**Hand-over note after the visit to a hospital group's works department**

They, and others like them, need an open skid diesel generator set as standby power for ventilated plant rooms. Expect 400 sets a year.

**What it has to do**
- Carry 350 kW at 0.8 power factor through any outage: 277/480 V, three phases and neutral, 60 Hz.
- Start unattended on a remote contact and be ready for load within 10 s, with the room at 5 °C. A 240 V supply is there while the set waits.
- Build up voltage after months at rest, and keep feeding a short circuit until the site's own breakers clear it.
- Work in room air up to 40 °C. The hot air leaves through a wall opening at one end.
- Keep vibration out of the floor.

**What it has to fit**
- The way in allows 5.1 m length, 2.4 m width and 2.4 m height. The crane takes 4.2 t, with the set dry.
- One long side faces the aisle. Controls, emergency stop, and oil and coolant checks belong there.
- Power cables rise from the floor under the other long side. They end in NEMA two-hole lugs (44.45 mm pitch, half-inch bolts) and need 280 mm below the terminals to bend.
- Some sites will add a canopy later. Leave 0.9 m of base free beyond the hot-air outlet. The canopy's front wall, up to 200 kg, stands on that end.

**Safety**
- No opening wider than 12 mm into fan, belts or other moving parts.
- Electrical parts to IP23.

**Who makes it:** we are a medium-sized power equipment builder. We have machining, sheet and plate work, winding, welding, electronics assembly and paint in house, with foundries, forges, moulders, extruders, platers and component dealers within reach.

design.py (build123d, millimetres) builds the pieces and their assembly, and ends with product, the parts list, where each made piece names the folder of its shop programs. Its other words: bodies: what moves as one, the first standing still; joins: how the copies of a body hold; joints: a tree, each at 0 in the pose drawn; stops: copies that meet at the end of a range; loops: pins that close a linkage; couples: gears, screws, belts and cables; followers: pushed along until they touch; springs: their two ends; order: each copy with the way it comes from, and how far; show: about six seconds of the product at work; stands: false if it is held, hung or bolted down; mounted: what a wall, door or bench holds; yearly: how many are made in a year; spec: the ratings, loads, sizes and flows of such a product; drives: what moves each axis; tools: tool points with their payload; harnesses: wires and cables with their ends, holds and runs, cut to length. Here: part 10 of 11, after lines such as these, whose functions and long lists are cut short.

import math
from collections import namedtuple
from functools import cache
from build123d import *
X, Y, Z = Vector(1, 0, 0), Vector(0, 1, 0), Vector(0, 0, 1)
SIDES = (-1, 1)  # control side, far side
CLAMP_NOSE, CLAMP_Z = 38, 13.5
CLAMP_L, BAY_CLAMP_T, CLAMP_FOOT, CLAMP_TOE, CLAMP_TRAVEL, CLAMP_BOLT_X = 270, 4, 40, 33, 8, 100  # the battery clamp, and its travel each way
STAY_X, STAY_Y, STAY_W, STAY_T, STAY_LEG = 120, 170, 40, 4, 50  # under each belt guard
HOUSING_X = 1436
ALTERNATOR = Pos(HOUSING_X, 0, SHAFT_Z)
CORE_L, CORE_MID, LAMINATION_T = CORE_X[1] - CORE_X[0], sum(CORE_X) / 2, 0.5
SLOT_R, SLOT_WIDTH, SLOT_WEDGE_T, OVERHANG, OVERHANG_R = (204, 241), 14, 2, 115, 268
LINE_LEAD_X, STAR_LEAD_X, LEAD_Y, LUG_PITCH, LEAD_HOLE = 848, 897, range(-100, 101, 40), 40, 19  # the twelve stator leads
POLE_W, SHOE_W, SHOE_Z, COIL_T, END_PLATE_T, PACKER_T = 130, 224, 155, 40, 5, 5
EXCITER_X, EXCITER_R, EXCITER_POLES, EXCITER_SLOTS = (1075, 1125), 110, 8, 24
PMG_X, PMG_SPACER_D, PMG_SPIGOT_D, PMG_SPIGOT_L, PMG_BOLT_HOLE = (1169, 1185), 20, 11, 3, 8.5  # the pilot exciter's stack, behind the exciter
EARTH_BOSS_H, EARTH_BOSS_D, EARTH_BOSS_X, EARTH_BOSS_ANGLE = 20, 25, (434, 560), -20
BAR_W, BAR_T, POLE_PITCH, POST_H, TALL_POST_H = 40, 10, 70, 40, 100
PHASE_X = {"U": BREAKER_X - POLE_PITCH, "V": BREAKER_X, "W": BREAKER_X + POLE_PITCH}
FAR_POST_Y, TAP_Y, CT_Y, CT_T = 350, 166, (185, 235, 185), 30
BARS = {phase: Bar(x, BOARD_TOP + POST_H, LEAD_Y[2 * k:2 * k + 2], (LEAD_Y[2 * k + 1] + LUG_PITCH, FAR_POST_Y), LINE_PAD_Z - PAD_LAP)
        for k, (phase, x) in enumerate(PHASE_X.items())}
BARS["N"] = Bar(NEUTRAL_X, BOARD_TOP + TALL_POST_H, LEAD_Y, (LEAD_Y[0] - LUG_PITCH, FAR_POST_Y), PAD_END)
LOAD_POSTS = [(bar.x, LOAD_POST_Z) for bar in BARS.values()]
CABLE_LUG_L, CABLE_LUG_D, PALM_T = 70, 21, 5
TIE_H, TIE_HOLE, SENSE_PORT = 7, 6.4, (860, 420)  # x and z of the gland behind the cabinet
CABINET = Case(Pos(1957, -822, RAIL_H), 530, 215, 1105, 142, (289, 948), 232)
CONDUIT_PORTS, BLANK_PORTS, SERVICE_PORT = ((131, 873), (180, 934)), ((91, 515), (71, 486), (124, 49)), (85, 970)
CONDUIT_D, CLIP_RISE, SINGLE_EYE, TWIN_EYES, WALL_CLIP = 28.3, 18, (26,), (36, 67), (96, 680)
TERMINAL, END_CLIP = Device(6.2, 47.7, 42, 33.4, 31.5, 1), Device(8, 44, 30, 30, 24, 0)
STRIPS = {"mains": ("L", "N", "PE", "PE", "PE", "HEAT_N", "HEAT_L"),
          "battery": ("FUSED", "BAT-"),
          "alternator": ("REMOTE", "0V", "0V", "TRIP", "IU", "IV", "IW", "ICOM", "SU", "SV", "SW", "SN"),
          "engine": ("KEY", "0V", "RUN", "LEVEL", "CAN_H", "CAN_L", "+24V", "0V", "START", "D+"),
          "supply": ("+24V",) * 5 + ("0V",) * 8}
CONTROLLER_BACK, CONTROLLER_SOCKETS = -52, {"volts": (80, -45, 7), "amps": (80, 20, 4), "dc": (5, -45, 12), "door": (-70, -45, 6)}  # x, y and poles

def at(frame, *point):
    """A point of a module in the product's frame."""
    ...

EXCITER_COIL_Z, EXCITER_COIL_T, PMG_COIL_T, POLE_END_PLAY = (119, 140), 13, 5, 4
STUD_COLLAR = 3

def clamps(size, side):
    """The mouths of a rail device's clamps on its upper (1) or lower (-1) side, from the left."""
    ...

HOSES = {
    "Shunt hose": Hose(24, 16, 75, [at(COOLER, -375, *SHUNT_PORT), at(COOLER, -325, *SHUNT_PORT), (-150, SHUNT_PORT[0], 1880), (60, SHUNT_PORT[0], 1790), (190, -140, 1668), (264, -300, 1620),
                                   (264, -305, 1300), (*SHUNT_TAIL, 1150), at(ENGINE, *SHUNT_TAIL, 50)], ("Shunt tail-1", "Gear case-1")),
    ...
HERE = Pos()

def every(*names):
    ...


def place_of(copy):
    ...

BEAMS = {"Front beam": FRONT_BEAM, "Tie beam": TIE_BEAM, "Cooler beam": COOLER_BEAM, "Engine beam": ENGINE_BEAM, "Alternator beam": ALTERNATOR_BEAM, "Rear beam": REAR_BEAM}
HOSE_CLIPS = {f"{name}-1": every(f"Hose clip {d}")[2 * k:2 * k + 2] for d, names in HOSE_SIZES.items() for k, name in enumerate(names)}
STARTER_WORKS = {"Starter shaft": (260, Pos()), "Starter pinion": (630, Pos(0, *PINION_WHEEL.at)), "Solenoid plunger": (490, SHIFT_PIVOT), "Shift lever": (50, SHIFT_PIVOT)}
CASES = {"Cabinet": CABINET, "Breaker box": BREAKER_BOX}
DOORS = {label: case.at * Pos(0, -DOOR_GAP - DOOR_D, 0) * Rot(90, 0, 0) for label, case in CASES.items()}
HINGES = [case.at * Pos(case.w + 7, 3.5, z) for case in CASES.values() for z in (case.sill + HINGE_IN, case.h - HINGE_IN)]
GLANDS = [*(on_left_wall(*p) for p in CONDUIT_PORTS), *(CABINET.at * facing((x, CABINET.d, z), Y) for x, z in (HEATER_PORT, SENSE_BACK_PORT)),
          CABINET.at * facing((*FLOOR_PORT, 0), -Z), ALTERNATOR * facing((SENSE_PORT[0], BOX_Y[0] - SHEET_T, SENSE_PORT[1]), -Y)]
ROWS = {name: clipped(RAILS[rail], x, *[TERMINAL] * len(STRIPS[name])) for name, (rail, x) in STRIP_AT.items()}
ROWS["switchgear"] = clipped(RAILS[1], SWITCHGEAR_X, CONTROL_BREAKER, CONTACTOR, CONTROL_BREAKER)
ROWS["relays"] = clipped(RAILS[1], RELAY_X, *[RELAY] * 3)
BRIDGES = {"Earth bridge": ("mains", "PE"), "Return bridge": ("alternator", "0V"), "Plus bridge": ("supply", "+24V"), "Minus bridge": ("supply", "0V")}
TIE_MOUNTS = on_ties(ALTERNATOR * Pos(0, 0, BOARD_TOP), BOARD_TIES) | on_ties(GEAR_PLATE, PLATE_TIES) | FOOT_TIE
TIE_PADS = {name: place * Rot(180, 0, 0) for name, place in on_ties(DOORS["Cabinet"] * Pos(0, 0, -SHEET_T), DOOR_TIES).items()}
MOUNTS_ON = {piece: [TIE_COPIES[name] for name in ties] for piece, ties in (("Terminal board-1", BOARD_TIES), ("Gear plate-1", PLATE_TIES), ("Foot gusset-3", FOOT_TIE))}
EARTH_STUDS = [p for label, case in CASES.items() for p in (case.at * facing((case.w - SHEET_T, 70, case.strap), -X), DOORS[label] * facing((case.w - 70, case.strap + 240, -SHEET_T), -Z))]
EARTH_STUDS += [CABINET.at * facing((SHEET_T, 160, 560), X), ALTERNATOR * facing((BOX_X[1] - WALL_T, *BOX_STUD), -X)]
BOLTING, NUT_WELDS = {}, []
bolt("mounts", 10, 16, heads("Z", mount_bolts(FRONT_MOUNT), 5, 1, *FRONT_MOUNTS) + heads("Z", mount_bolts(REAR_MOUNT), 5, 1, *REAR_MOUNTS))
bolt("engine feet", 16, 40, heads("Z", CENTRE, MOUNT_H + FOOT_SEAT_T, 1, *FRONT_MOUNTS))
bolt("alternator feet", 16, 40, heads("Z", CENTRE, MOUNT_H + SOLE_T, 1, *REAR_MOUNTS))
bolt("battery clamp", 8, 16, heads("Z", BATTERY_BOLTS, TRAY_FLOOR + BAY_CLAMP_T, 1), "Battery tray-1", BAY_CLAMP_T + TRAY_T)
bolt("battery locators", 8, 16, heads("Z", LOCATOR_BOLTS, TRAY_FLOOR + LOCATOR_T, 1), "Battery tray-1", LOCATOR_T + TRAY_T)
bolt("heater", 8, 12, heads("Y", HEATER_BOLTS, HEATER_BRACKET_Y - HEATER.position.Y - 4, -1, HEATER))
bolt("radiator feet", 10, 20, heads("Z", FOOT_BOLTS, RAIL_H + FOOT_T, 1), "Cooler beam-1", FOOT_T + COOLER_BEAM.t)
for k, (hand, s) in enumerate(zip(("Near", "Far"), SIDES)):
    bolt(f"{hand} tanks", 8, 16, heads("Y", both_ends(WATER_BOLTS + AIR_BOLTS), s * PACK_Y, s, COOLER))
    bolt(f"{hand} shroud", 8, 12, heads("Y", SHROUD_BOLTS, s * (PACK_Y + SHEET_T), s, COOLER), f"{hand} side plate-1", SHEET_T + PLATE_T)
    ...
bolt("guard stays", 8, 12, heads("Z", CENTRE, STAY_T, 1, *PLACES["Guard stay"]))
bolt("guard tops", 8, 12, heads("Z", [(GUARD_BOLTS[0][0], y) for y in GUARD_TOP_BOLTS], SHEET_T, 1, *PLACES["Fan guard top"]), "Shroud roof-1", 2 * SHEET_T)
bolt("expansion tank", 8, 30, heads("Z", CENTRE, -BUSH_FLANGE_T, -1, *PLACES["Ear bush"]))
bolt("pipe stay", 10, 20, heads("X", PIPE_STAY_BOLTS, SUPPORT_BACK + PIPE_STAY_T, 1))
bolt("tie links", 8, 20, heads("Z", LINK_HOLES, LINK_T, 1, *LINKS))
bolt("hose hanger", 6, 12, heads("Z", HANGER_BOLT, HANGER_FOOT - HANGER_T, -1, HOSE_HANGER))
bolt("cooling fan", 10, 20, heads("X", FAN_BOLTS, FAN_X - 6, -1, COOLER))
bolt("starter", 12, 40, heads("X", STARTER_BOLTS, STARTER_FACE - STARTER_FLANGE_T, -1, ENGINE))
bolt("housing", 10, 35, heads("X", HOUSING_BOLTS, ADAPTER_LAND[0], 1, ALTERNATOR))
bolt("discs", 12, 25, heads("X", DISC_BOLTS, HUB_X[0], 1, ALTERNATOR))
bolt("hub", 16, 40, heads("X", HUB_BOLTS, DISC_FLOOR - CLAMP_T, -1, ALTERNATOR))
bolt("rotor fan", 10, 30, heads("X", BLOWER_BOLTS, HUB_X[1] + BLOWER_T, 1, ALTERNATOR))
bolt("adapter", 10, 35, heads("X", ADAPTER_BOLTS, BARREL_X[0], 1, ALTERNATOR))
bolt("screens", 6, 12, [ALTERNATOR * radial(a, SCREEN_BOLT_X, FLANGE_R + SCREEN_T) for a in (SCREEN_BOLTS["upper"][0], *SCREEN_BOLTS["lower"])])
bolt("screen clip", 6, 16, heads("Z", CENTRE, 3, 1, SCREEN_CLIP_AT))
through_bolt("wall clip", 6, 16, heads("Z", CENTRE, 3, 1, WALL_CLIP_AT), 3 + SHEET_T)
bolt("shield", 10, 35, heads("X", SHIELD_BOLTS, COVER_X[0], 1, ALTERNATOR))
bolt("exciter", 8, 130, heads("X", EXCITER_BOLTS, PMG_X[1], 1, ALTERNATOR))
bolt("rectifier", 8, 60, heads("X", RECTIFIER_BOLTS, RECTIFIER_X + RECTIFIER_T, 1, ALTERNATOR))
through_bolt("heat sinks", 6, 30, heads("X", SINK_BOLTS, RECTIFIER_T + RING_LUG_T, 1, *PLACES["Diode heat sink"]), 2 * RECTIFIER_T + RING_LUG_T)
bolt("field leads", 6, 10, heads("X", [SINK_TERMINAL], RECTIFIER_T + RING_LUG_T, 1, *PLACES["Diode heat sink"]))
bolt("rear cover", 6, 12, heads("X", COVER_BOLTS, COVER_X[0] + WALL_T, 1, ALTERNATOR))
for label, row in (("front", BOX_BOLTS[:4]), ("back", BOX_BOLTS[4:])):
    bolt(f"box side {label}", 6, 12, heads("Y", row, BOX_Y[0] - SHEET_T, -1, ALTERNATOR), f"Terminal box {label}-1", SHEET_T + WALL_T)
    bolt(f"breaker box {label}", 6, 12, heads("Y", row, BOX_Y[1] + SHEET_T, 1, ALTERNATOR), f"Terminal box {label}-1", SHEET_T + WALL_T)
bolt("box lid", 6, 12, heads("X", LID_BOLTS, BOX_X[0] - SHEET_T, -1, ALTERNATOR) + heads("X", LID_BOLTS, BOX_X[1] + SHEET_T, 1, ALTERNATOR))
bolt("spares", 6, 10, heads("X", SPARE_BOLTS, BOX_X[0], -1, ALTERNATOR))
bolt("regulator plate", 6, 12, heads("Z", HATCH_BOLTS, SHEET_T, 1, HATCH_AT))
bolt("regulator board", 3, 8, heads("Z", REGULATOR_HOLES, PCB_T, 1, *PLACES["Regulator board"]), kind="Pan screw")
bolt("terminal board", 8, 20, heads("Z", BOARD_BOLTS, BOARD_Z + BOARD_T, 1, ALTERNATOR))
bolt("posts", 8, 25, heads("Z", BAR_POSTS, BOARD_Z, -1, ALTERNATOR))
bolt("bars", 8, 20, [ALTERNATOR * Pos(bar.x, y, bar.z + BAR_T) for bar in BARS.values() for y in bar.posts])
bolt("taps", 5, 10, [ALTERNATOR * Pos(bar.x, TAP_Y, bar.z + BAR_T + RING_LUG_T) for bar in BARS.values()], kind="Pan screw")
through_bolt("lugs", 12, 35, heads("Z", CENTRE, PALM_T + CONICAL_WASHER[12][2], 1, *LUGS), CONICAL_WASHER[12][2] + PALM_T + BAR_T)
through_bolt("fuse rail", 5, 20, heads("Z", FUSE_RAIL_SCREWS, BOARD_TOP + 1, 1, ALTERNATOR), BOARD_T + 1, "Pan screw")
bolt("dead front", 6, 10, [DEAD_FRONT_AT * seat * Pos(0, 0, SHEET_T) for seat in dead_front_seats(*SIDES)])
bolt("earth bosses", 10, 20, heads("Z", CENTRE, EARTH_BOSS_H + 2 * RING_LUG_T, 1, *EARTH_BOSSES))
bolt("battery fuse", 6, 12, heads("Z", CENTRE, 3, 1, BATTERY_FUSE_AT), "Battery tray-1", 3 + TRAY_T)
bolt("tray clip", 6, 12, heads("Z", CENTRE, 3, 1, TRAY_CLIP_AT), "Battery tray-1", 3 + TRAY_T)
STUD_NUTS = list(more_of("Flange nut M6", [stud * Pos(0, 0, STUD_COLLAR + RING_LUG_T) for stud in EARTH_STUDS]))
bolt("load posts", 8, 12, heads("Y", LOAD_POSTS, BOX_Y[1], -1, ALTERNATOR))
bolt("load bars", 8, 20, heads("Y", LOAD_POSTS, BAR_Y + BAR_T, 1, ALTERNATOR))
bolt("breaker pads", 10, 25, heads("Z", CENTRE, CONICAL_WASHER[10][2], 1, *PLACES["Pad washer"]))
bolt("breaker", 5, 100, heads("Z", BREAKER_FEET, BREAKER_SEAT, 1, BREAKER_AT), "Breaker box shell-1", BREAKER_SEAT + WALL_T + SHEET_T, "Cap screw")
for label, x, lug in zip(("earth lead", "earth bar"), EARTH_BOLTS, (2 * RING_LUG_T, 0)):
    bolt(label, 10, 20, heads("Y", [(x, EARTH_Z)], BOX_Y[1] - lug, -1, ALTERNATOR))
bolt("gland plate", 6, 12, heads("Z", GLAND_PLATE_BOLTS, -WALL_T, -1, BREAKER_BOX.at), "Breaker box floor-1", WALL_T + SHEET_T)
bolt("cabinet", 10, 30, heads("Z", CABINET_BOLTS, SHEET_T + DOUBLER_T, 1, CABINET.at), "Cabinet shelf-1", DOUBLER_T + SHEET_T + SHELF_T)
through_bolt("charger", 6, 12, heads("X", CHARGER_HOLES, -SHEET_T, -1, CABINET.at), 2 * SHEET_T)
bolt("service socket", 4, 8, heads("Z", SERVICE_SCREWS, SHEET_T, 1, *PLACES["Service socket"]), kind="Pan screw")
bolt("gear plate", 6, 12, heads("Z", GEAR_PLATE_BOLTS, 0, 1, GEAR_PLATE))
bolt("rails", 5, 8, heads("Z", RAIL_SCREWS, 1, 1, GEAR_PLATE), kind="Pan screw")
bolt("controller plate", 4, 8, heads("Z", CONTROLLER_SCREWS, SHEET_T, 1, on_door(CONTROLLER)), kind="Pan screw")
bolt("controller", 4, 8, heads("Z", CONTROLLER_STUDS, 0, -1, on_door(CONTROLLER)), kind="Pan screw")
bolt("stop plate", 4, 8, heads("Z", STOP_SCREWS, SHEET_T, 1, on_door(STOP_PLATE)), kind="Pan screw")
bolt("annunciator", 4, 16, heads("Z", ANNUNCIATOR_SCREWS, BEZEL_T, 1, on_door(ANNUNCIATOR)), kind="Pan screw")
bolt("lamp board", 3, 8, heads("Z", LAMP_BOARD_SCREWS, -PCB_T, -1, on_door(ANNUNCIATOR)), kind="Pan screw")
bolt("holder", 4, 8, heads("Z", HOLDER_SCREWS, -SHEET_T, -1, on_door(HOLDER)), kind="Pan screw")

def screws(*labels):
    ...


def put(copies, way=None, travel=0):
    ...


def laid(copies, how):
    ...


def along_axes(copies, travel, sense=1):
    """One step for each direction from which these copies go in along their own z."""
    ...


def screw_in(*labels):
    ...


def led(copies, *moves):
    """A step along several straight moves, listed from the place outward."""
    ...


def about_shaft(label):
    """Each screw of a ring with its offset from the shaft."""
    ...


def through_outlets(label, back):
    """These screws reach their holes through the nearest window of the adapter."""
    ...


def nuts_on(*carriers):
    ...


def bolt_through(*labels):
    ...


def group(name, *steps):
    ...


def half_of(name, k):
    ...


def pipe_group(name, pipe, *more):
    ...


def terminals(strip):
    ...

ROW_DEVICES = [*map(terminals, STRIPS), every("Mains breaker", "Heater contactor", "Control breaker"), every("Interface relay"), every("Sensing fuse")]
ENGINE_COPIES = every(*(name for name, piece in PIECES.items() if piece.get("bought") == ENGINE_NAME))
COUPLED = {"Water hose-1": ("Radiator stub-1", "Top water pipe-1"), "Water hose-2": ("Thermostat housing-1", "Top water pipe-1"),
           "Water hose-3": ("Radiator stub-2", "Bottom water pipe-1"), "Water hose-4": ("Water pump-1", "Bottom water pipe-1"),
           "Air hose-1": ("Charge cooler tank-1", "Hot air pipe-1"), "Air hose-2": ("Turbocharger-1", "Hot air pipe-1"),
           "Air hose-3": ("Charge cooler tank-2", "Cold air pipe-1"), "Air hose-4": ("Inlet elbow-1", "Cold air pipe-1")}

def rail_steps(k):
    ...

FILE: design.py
def guard_half(k, hand):
    return group(f"{hand} guard", put(f"{hand} fan guard-1"), put(f"Fan guard top-{k}", Z, 30), put(f"Fan guard bottom-{k}", -Z, 50), put(f"{hand} belt guard-1", X, 30),
                 put(f"Belt guard floor-{k}", -Z, 30), *nuts_on(f"Belt guard floor-{k}"), put(f"{hand} damper cover-1", X, 30), put(f"Belt guard back-{k}", X, 30), put(f"Belt guard roof-{k}", Z, 200),
                 put(half_of("Guard stiffener", k - 1), Y * (3 - 2 * k), 500), *screw_in(f"{hand} stiffener"), *bolt_through(f"{hand} spares"))


def case_steps(k, case, inside):
    """inside: the piece that is welded in before the roof goes on."""
    return [put(f"{case} shell-1"), *nuts_on(f"{case} shell-1"), put(f"{case} floor-1", -Z, 200), put(every(inside), Z, CASES[case].h), *stud_steps(*((1, 5), (3,))[k]), put(f"{case} roof-1", Z, 50),
            *nuts_on(f"{case} floor-1"), *(put(strip, Y * (2 * k - 1), 30) for strip in every(f"{case} gutter")), put(half_of("Hinge pin half", k), X * (1 - 2 * k), 30)]


def hung(leaf, pin, out):
    """A door is dropped on its pins while it stands open."""
    return {**led(leaf, Z * 24, out * 300), "turn": {"at": list(pin.position), "axis": list(Z), "angle": 90}}


def latch_steps(out, *numbers):
    return [step for n in numbers for step in (put([f"Latch housing-{n}", f"Latch plug-{n}"], out, 40), put(f"Panel nut-{n}", -out, 40), put(f"Latch cam-{n}", -out, 20))]


def row_steps(*rows):
    """The devices of these rows slide onto their rail, between two end clips."""
    return [put(copy, X, 330) for k in rows for copy in (f"Rail end clip-{2 * k + 1}", *ROW_DEVICES[k], f"Rail end clip-{2 * k + 2}")]


def stud_steps(*numbers):
    return [step for copies in (every("Earth stud"), STUD_NUTS) for step in along_axes([copies[n - 1] for n in numbers], 30)]


ORDER = [
    # skid
    *rail_steps(0), put(every(*BEAMS), Y, 30), group("far rail", *rail_steps(1)), put("@far rail", Y, 30),
    put(every("Tray gusset", "Heater gusset"), Z, 300), put(every("Mount stool", "Cabinet shelf", "Battery tray"), Z, 200),
    put(["Heater bracket-1", "Earth boss-3"], Z, 200), put("Battery hook-1", Z, 200), *nuts_on("Cooler beam-1", "Cabinet shelf-1", "Battery tray-1"),
    *along_axes(every("Drain fitting"), 220), put(every("Rubber mount", "Rear rubber mount"), Z, 100), *screw_in("mounts"), put("Coolant heater-1", Z, 100), *screw_in("heater"),
    put(every("Battery locator"), Z, 200), put(["Battery fuse-1", "Conduit clip-2"], Z, 100), put(every("Guard stay"), Z, 200), *screw_in("battery fuse"),
    led(screws("tray clip"), Y * -14, X * -30, Z * 200), led(screws("guard stays"), Z * 14, X * STAY_W, Z * 200),
    # alternator
    group("stator pack", put("Stator core-1"), *along_axes(every("Stator rib"), 30), put(every("Slot liner"), X, 500), laid("Stator winding-1", "wound"), put(every("Slot wedge"), X, 620)),
    group("drive hub", put("Drive hub-1"), *(put(disc, -X, 30) for disc in every("Coupling disc")[::-1]),
          put("Disc clamp ring-1", -X, 30), *screw_in("hub")),
    group("poles", put("Rotor core-1"), put("Damper plate-1", -X, 20), put("Damper plate-2", X, 20), put(every("Damper bar"), X, 500),
          put(half_of("Pole packer", 0), -X, 20), put(half_of("Pole packer", 1), X, 20), put(every("Coil support rod"), X, 580),
          *(laid(half_of("Pole collar", ply), "threaded") for ply in (0, 1)), laid(every("Pole wrap"), "wound"), laid(every("Field coil"), "wound"),
          *(put(half_of(name, k), X * s, 240) for name in ("Wedge liner", "Coil wedge") for k, s in enumerate(SIDES))),
    group("rectifier", put("Rectifier disc-1"), put(every("Diode heat sink"), X, 20), put(every("Surge suppressor"), X, 20), *bolt_through("heat sinks"), put(every("Rotating diode"), X, 30)),
    group("exciter armature", put("Exciter hub-1"), put("Exciter armature core-1", X, 70), put(every("Armature liner"), X, 70), laid("Exciter armature winding-1", "wound"), put(every("Armature wedge"), X, 90)),
    group("exciter field", put("Exciter field core-1"), laid(every("Exciter pole wrap"), "wound"), laid(every("Exciter field coil"), "wound")),
    group("pilot exciter", put("Pilot exciter core-1"), laid(every("Pilot exciter wrap"), "wound"), laid(every("Pilot exciter coil"), "wound")),
    group("magnet wheel", put("Magnet wheel-1"), *along_axes(every("Magnet"), 20), laid("Magnet band-1", "wound")),
    group("rotor fan", put("Rotor fan-1"), put("Rotor fan shroud-1", X, 20)),
    group("rotor", put("Rotor shaft-1"), put("Core key-1", Z, 40), put("@poles", X, 900), put("@rotor fan", -X, 200), put("Hub key-1", Z, 40), put("@drive hub", -X, 160),
          *(led(name, X * 75, offset * 4) for name, offset in about_shaft("rotor fan")), put(every("Bearing inner ring", "Bearing outer ring"), X, 180), laid("Circlip-1", "opened")),
    group("rear shield", put("Rear shield-1"), laid("Bearing O-ring-1", "threaded")),
    group("rear cover", put("Rear cover drum-1"), put("Rear cover flange-1", -X, 20), put("Rear cover grille-1", X, 20)),
    group("upper screen", put("Upper screen-1"), *along_axes(every("Screen joint"), 30)),
    group("alternator", put("Stator barrel-1"), put("Front frame ring-1", -X, 30), put("Rear frame ring-1", X, 30),
          put(every("Foot gusset"), -Z, 250), put(every("Foot sole"), -Z, 30), put(every("Frame eye", "Rear frame eye"), Z, 30),
          put(every("Terminal box front", "Terminal box back"), Z, 350), put("Terminal box floor-1", Y, 160), put(every("Board ledge"), Z, 350),
          *nuts_on("Terminal box front-1", "Terminal box back-1"), *stud_steps(6), *along_axes(every("Earth boss")[:2], 200), put("@stator pack", X, 800), *along_axes(every("Stator dowel"), 400), laid("Edge trim-1", "threaded"),
          put("@rotor", -X, 1050), put("Drive end adapter-1", -X, 220), *(led(name, X * 37, offset) for name, offset in about_shaft("adapter")), put("@rear shield", X, 200), *screw_in("shield"),
          put("Exciter key-1", Z, 30), put("@exciter armature", X, 140), laid("Exciter circlip-1", "opened"), put("@exciter field", X, 140),
          put(every("Pilot exciter spacer"), X, 20), put("@pilot exciter", X, 60), *screw_in("exciter"), put("@magnet wheel", X, 60), put("@rectifier", X, 20), *screw_in("rectifier", "field leads"),
          put("@rear cover", X, 265), *screw_in("rear cover"), *along_axes(MOUNTS_ON["Foot gusset-3"], 30)),
    group("power unit", put(ENGINE_COPIES), led(every("Starter", "Starter solenoid", *STARTER_WORKS), X * -62, Y * -250),
          *(led(name, X * -42, *way, Y * -300) for name, way in zip(screws("starter"), ([Z * 125], [], [Z * -20]))),
          put("@alternator", X, 300), *through_outlets("housing", 44), *through_outlets("discs", 72), put("Lower screen-1", -Z, 450), led("@upper screen", Z * 200, X * 170, Z * 600),
          put("Twin conduit clip-1", -Y, 50), *screw_in("screens", "screen clip"), put("Cooling fan-1", -X, 100), *screw_in("cooling fan")),
    put("@power unit", Z, 400), *screw_in("engine feet"), *(led(name, Z * 42, Y * (700 * s)) for name, s in zip(screws("alternator feet"), SIDES)),
    # cooling pack
    group("radiator", put("Radiator core-1"), put("Radiator tank-1", Z, 30), put("Radiator tank-2", -Z, 30), put(every("Radiator tank end")[::3], -Y, 30), put(every("Radiator tank end")[1:3], Y, 30),
          put(every("Radiator stub"), X, 30), *along_axes(every("Tank boss")[:4], 30), *along_axes(every("Vent elbow", "Radiator plug"), 30)),
    group("charge cooler", put("Charge cooler core-1"), put("Charge cooler tank-1", Z, 30), put("Charge cooler tank-2", -Z, 30), *along_axes(every("Tank boss")[4:], 100)),
    group("expansion tank", put("Expansion tank-1"), put("Tank ear-1", -Y, 30), put("Tank ear-2", Y, 30), put(["Shunt tail-1", "Vent tail-1", "Sender boss-1"], X, 30),
          put("Vent tail-2", Y, 50), put("Filler neck-1", Z, 30), put("Level sender-1", X, 50)),
    group("shroud", put("Orifice plate-1"), put("Fan ring-1", X, 30), put("Shroud roof-1", Z, 80), put("Shroud roof-2", -Z, 80), *nuts_on(*every("Shroud roof"))),
    *(group(copy, put(copy), *nuts_on(copy)) for copy in every("Shroud side")),
    group("far side", put("Far side plate-1"), *nuts_on("Far side plate-1"), put("Radiator foot-2", Y, 90)),
    group("cooling pack", put("Near side plate-1"), *nuts_on("Near side plate-1"), put("Radiator foot-1", -Y, 90), put("@radiator", Y, 60), put("@charge cooler", X, 150), put("@far side", Y, 90),
          *screw_in("Near tanks", "Far tanks"), put("@Shroud side-1", -Y, 30), *screw_in("Near shroud"), put("@shroud", Y, 1450), *screw_in("Near roof 1", "Near roof 2", "Near stay"),
          put("@Shroud side-2", Y, 30), *screw_in("Far shroud", "Far roof 1", "Far roof 2", "Far stay"),
          put("@expansion tank", Z, 250), put(every("Ear bush"), Z, 100), *screw_in("expansion tank"), put("Pressure cap-1", Z, 80)),
    put("@cooling pack", -X, 1700), *screw_in("radiator feet"),
    guard_half(1, "Near"), guard_half(2, "Far"), put("@Near guard", -Y, 1100), put("@Far guard", Y, 1100), *screw_in("Near guard", "Far guard", "guard tops", "Near guard floor", "Far guard floor"),
    pipe_group("top pipe", "Top water pipe-1"), pipe_group("bottom pipe", "Bottom water pipe-1", put(["Drain nipple-1", "Pipe stay-1"], -Y, 30), put("Heater nipple-1", -Z, 30)),
    pipe_group("hot pipe", "Hot air pipe-1", put("Link boss-1", Y, 30)), pipe_group("cold pipe", "Cold air pipe-1", *along_axes(["Sensor boss-1", "Link boss-2"], 30)),
    # each pipe is offered up with its hoses slid back on it
    led("@top pipe", X * 15, Z * 750), put("@hot pipe", Z, 750), put("@bottom pipe", Y, 1050), put("@cold pipe", -Y, 800),
    laid(COUPLED, "threaded"), laid(every("Water hose clip", "Air hose clip"), "opened"),
    *screw_in("pipe stay"), *along_axes(every("Tie link"), 100), *screw_in("tie links"),
    laid(every(*HOSES), "threaded"), *({**put(clips), "along": hose} for hose, clips in HOSE_CLIPS.items()), *along_axes(every("Fuel union"), 20),
    {**put("Hose hanger-1"), "along": "Heater outlet hose-1"}, *screw_in("hose hanger"),
    # terminal box and breaker box
    group("fuse rail", put("Fuse rail-1"), *row_steps(len(ROWS))),
    group("terminal board", put("Terminal board-1"), put(every("Busbar post")[:-len(LOAD_POSTS)] + every("Tall post") + MOUNTS_ON["Terminal board-1"], Z, 30),
          *screw_in("posts"), put("@fuse rail", Z, 120), *bolt_through("fuse rail")),
    put("@terminal board", Z, 400), *screw_in("terminal board", "earth bosses"),
    group("breaker box", *case_steps(1, "Breaker box", "Dead front ledge"), put("Lid seal-1", -Y, 120),
          put(every("Busbar post")[-len(LOAD_POSTS):] + ["Earth bar-1", "Breaker barrier-1"], Y, 350), put(every("Breaker case", "Breaker toggle", "Breaker pad"), Y, 350),
          *screw_in("load posts", "earth bar", "earth lead", "breaker"), put("Gland plate-1", -Z, 30), *screw_in("gland plate")),
    put("@breaker box", Y, 650), *(led(screws(f"breaker box {label}"), Y * 40, X * (38 * s), Y * 360) for label, s in (("front", 1), ("back", -1))),
    *(group(f"phase {phase}", put(f"Phase bar {phase}-1"), put(f"Current transformer-{k + 1}", -Y, 420)) for k, phase in enumerate(PHASE_X)),
    *(led(f"@phase {phase}", Z * 40, Y * 950) for phase in "UWV"), put("Neutral bar-1", Y, 1000), put(every("Load bar"), Y, 350), put(every("Pad washer"), Y, 350),
    *screw_in("bars", "load bars", "breaker pads", "taps"), put(every("Cable lug"), Z, 300), put(every("Conical washer"), Z, 300), *screw_in("lugs"),
    *(led(name, Z * -20, X * (HOUSING_X + STAR_LEAD_X - place.position.X), Z * 350) for name, place in BOLTING["lugs"].nuts.items()),
    put("Dead front-1", Y, 300), *screw_in("dead front"),
    group("box side", put("Terminal box side-1"), put("Conduit gland-6", -Y, 30), put("Gland nut-6", Y, 40)), put("@box side", -Y, 700), *screw_in("box side front", "box side back"),
    group("regulator", put("Regulator plate-1"), put(every("Standoff"), -X, 20), put("Regulator board-1", X, 20), *screw_in("regulator board")),
    put("@regulator", -X, 60), *screw_in("regulator plate", "spares"),
    group("breaker door", put("Breaker box door-1"), put(half_of("Hinge socket half", 1), -X, 30), *stud_steps(4), put("Breaker box seal-1", -Y, 40), *latch_steps(Y, 3, 4)),
    hung("@breaker door", HINGES[2], Y),
    # control cabinet
    group("gear plate", put("Gear plate-1"), put(every("DIN rail"), -Y, 30), *screw_in("rails"), *row_steps(*range(len(ROWS))), put(every(*BRIDGES) + MOUNTS_ON["Gear plate-1"], -Y, 90)),
    group("cabinet", *case_steps(0, "Cabinet", "Cabinet doubler"), put(every("Gear plate boss"), -Y, 230), *along_axes(every("Conduit gland")[:5] + every("Blanking plug")[:len(BLANK_PORTS)] + every("Service socket"), 30),
          led(every("Gland nut")[:2] + every("Charger bush"), X * 60, Y * -300), put(every("Gland nut")[2:4], -Y, 300), led("Gland nut-5", Z * 200, Y * -300),
          *screw_in("service socket"), put(["Battery charger-1", "Conduit clip-1"], -X, 30), *screw_in("charger", "wall clip"), put(every("Blanking plug")[len(BLANK_PORTS):], -Y, 50),
          led([*BOLTING["charger"].nuts, *BOLTING["wall clip"].nuts], X * 40, Z * 30, Y * -300), put("@gear plate", -Y, 230), *screw_in("gear plate")),
    put("@cabinet", Z, 1200), led(screws("cabinet"), Z * 200, Y * -400),
    *(group(clamp, put(clamp), put(pad, -Y, 30)) for clamp, pad in zip(every("Battery clamp"), every("Clamp pad"))),
    led(every("Battery"), Y * 12, Z * 300), *(led(f"@{clamp}", Y * (CLAMP_TRAVEL / 2), Z * 300) for clamp in every("Battery clamp")),
    *screw_in("battery clamp", "battery locators"), put(every("Plus clamp", "Minus clamp"), Z, 30),
    group("controller", put("Controller plate-1"), put("Set controller-1", -Y, 70), *screw_in("controller")),
    group("stop plate", put("Stop plate-1"), put(every("Stop button body", "Stop button head"), -Y, 30), put("Sounder-1", -Y, 60), put(["Panel nut-5", "Panel nut-6"], Y, 60), put("Stop button contacts-1", Y, 50)),
    group("annunciator", put("Annunciator bezel-1"), put("Annunciator board-1", Y, 20), *screw_in("lamp board")),
    group("cabinet door", put("Cabinet door-1"), put(half_of("Hinge socket half", 0), X, 30), *stud_steps(2), put(every("Tie pad", "Cabinet seal"), Y, 40),
          put("@controller", -Y, 80), put("@stop plate", -Y, 80), put("@annunciator", -Y, 80),
          put("Document holder-1", -Y, 80), *screw_in("controller plate", "stop plate", "annunciator", "holder"), *latch_steps(-Y, 1, 2)),
    hung("@cabinet door", HINGES[0], -Y), led("Terminal box lid-1", Y * -100, Z * 100), *screw_in("box lid"),
]


# ---------------------------------------------------------------- wiring
# Output, 277/480 V 601 A: stator leads, phase bars, main breaker, load bars; the neutral bar is the star point.
# Excitation: the pilot exciter's magnets give 70 V at 120 Hz from the shaft's speed alone, so the set builds up from rest and keeps its field in a short circuit;
# pilot exciter, regulator, exciter field 3.7 A; exciter armature, rotating diodes, main field 38 A.
# Site supply, 240 V 13 A, to the mains strip: through the mains breaker to the charger and, while the engine rests, through the contactor to the heater.
# Batteries, 24 V: the starter (900 A for seconds) hangs on them directly; charger and controls (10 A) behind the battery fuse and the control breaker.
# Earth: the earth bar is bonded to the alternator's frame, and that to the skid and, by a core of the alternator loom, to the cabinet's earth terminals.
# Relay 1 cranks, relay 2 keys the engine's controller, relay 3 trips the main breaker. The stop button breaks the run permit and the crank circuit.


def listed(vector):
    return [round(v, 3) + 0 for v in vector]


def turned_as(frame, way):
    return listed((at(frame, way) - frame.position).normalized())


def wire_end(on, by, point, out, frame=None, **more):
    """Its place and directions are given in the frame of the copy that it is on, or in another."""
    frame = frame or place_of(on)
    ways = {key: turned_as(frame, more[key]) for key in ("row", "exit") if key in more}
    return {"on": on, "by": by, "at": listed(at(frame, point)), "out": turned_as(frame, out), **more, **ways}


def middle_of(pins):
    return sum(pins.values(), Vector()) / len(pins)


def pinned_end(on, by, out, pins):
    return wire_end(on, by, middle_of(pins), out, HERE, pins={str(pin): listed(point) for pin, point in pins.items()})


def clamp_end(pole, n, point=(CLAMP_NOSE, 0, CLAMP_Z), out=X):
    return wire_end(f"{pole} clamp-{n}", "mould", point, out)


def rail_end(copies, size, side, *pins):
    """The upper (1) or lower (-1) clamps of devices on a rail, numbered from the left; pins: those that this harness takes."""
    mouths = [(copy, at(place_of(copy), mouth)) for copy in copies for mouth in clamps(size, side)]
    taken = {pin: mouths[pin - 1][1] for pin in pins or range(1, len(mouths) + 1)}
    on, _ = min(mouths, key=lambda mouth: (mouth[1] - middle_of(taken)).length)
    return pinned_end(on, "ferrule", turned_as(place_of(on), Y * side), taken)


def strip_end(strip, side, *pins):
    return rail_end(terminals(strip), TERMINAL, side, *pins)


def stud_end(n, out):
    return wire_end(f"Earth stud-{n}", "ring M6", at(EARTH_STUDS[n - 1], 0, 0, STUD_COLLAR), out, HERE, row=Plane(EARTH_STUDS[n - 1]).z_dir)


def boss_end(n, out):
    return wire_end(screws("earth bosses")[n - 1], "ring M10", (0, 0, EARTH_BOSS_H), out, place_of(f"Earth boss-{n}"), row=Z)


def tap_end(copy, bar):
    return wire_end(copy, "ring M5", (0, TAP_Y, bar.z + BAR_T), X, row=Z, after=screws("taps")[0])


def transformer_ends(pins):
    """pins: the secondary terminals that this harness takes, by phase."""
    return {phase: pinned_end(copy, "screw", Y, {pin: at(place_of(copy), 5 + 10 * pin, CT_T, -26) for pin in pins[phase]}) for phase, copy in zip(PHASE_X, every("Current transformer"))}


def controller_end(socket):
    x, y, poles = CONTROLLER_SOCKETS[socket]
    return wire_end("Set controller-1", f"pluggable 5.08 {poles}", (x, y, CONTROLLER_BACK), -Z, row=X)


def gland_hold(n):
    return {"by": f"Conduit gland-{n}", "at": listed(at(GLANDS[n - 1], 0, 0, 4)), "along": turned_as(GLANDS[n - 1], Z)}


def clip_hold(copy, eye):
    return {"by": copy, "at": listed(at(place_of(copy), 0, eye, CLIP_RISE)), "along": turned_as(place_of(copy), X)}


def tie_holds(bundles, **more):
    """A cable tie on each of these mounts or pads, for a bundle of that diameter."""
    copies = dict(zip([*TIE_MOUNTS, *TIE_PADS], every("Tie mount", "Tie pad")))
    return {name: {"tie": copies[name], **breakout(place_of(copies[name]), (0, 0, TIE_H + d / 2), X), **more} for name, d in bundles.items()}


def hose_tie(name, k):
    """A cable tie in the middle of a hose's k-th straight, with the cable on the hose's far side."""
    start, end = map(Vector, HOSES[name].way[k:k + 2])
    along = (end - start).normalized()
    return {"tie": f"{name}-1", **breakout(HERE, (start + end) / 2 + along.cross(Y).cross(along).normalized() * (HOSES[name].d / 2 + 3), along)}


def breakout(frame, point, along):
    return {"at": listed(at(frame, point)), "along": turned_as(frame, along)}


def run(start, end, length, frame=HERE, *points, **more):
    return {"via": [start, length, *(listed(at(frame, p)) for p in points), end], "dressed": True, **more}


def single(name, after, wire, start, end, *way, **more):
    """A harness of one wire: its net, size and amps."""
    net, size, amps = wire
    (a,), (b,) = start.get("pins", "1"), end.get("pins", "1")
    return {"name": name, "after": after, "ends": {"a": start, "b": end}, "holds": {}, "runs": [run("a", "b", *way, **more)], "wires": [[net, f"a.{a}", f"b.{b}", size, amps]]}


def chain(net, size, amps, *pins):
    return [[net, start, end, size, amps] for start, end in zip(pins, pins[1:])]


def to_strip(start, strip, first, *wires):
    """From the pins of a plug, in turn, to a strip's terminals."""
    return [[STRIPS[strip][first - 1 + k], f"{start}.{k + 1}", f"rail.{first + k}", size, amps] for k, (size, amps) in enumerate(wires)]


CONDUIT, CASE, DOOR = "conduit 21", CABINET.at, DOORS["Cabinet"]
BAR_COPIES = dict(zip(BARS, every("Phase bar U", "Phase bar V", "Phase bar W", "Neutral bar")))
PHASE_COLOURS = {"U": "brown", "V": "orange", "W": "yellow", "N": "grey"}
STATOR_LEAD_L = {"U": (388, 376), "V": (302, 302), "W": (236, 248), "N": (257, 245, 241, 241, 245, 257)}
FIELD_END = CORE_L / 2 + END_PLATE_T + PACKER_T + COIL_T  # the coils' end faces
EXCITER_END, PMG_END = ((x1 - x0) / 2 + POLE_END_PLAY + thick for (x0, x1), thick in ((EXCITER_X, EXCITER_COIL_T), (PMG_X, PMG_COIL_T)))
COIL_ENDS = {"Field coil": (FIELD_END, {"start": 85, "finish": 110}), "Exciter field coil": (EXCITER_END, {"start": 124, "finish": 135}),
             "Pilot exciter coil": (PMG_END, {"start": 128, "finish": 137})}


def stator_lead(n, phase, k):
    bar, x = BARS[phase], STAR_LEAD_X if phase == "N" else LINE_LEAD_X
    y, rise = bar.lugs[k], CABLE_LUG_D / 2 + 0.5
    return single(f"Stator lead {phase}{k + 1}", "Stator winding-1", (phase, "120 mm2 silicone black", 300),
                  wire_end("Stator winding-1", "weld", (x, y, math.sqrt(OVERHANG_R**2 - y**2) + abs(y) / 30), Z),
                  wire_end(f"Cable lug-{n}", "mould", (CABLE_LUG_L, 0, rise), X, fitted_in_place=True, after="Conical washer-1"),
                  STATOR_LEAD_L[phase][k], ALTERNATOR, (x, y, bar.z + BAR_T + rise))
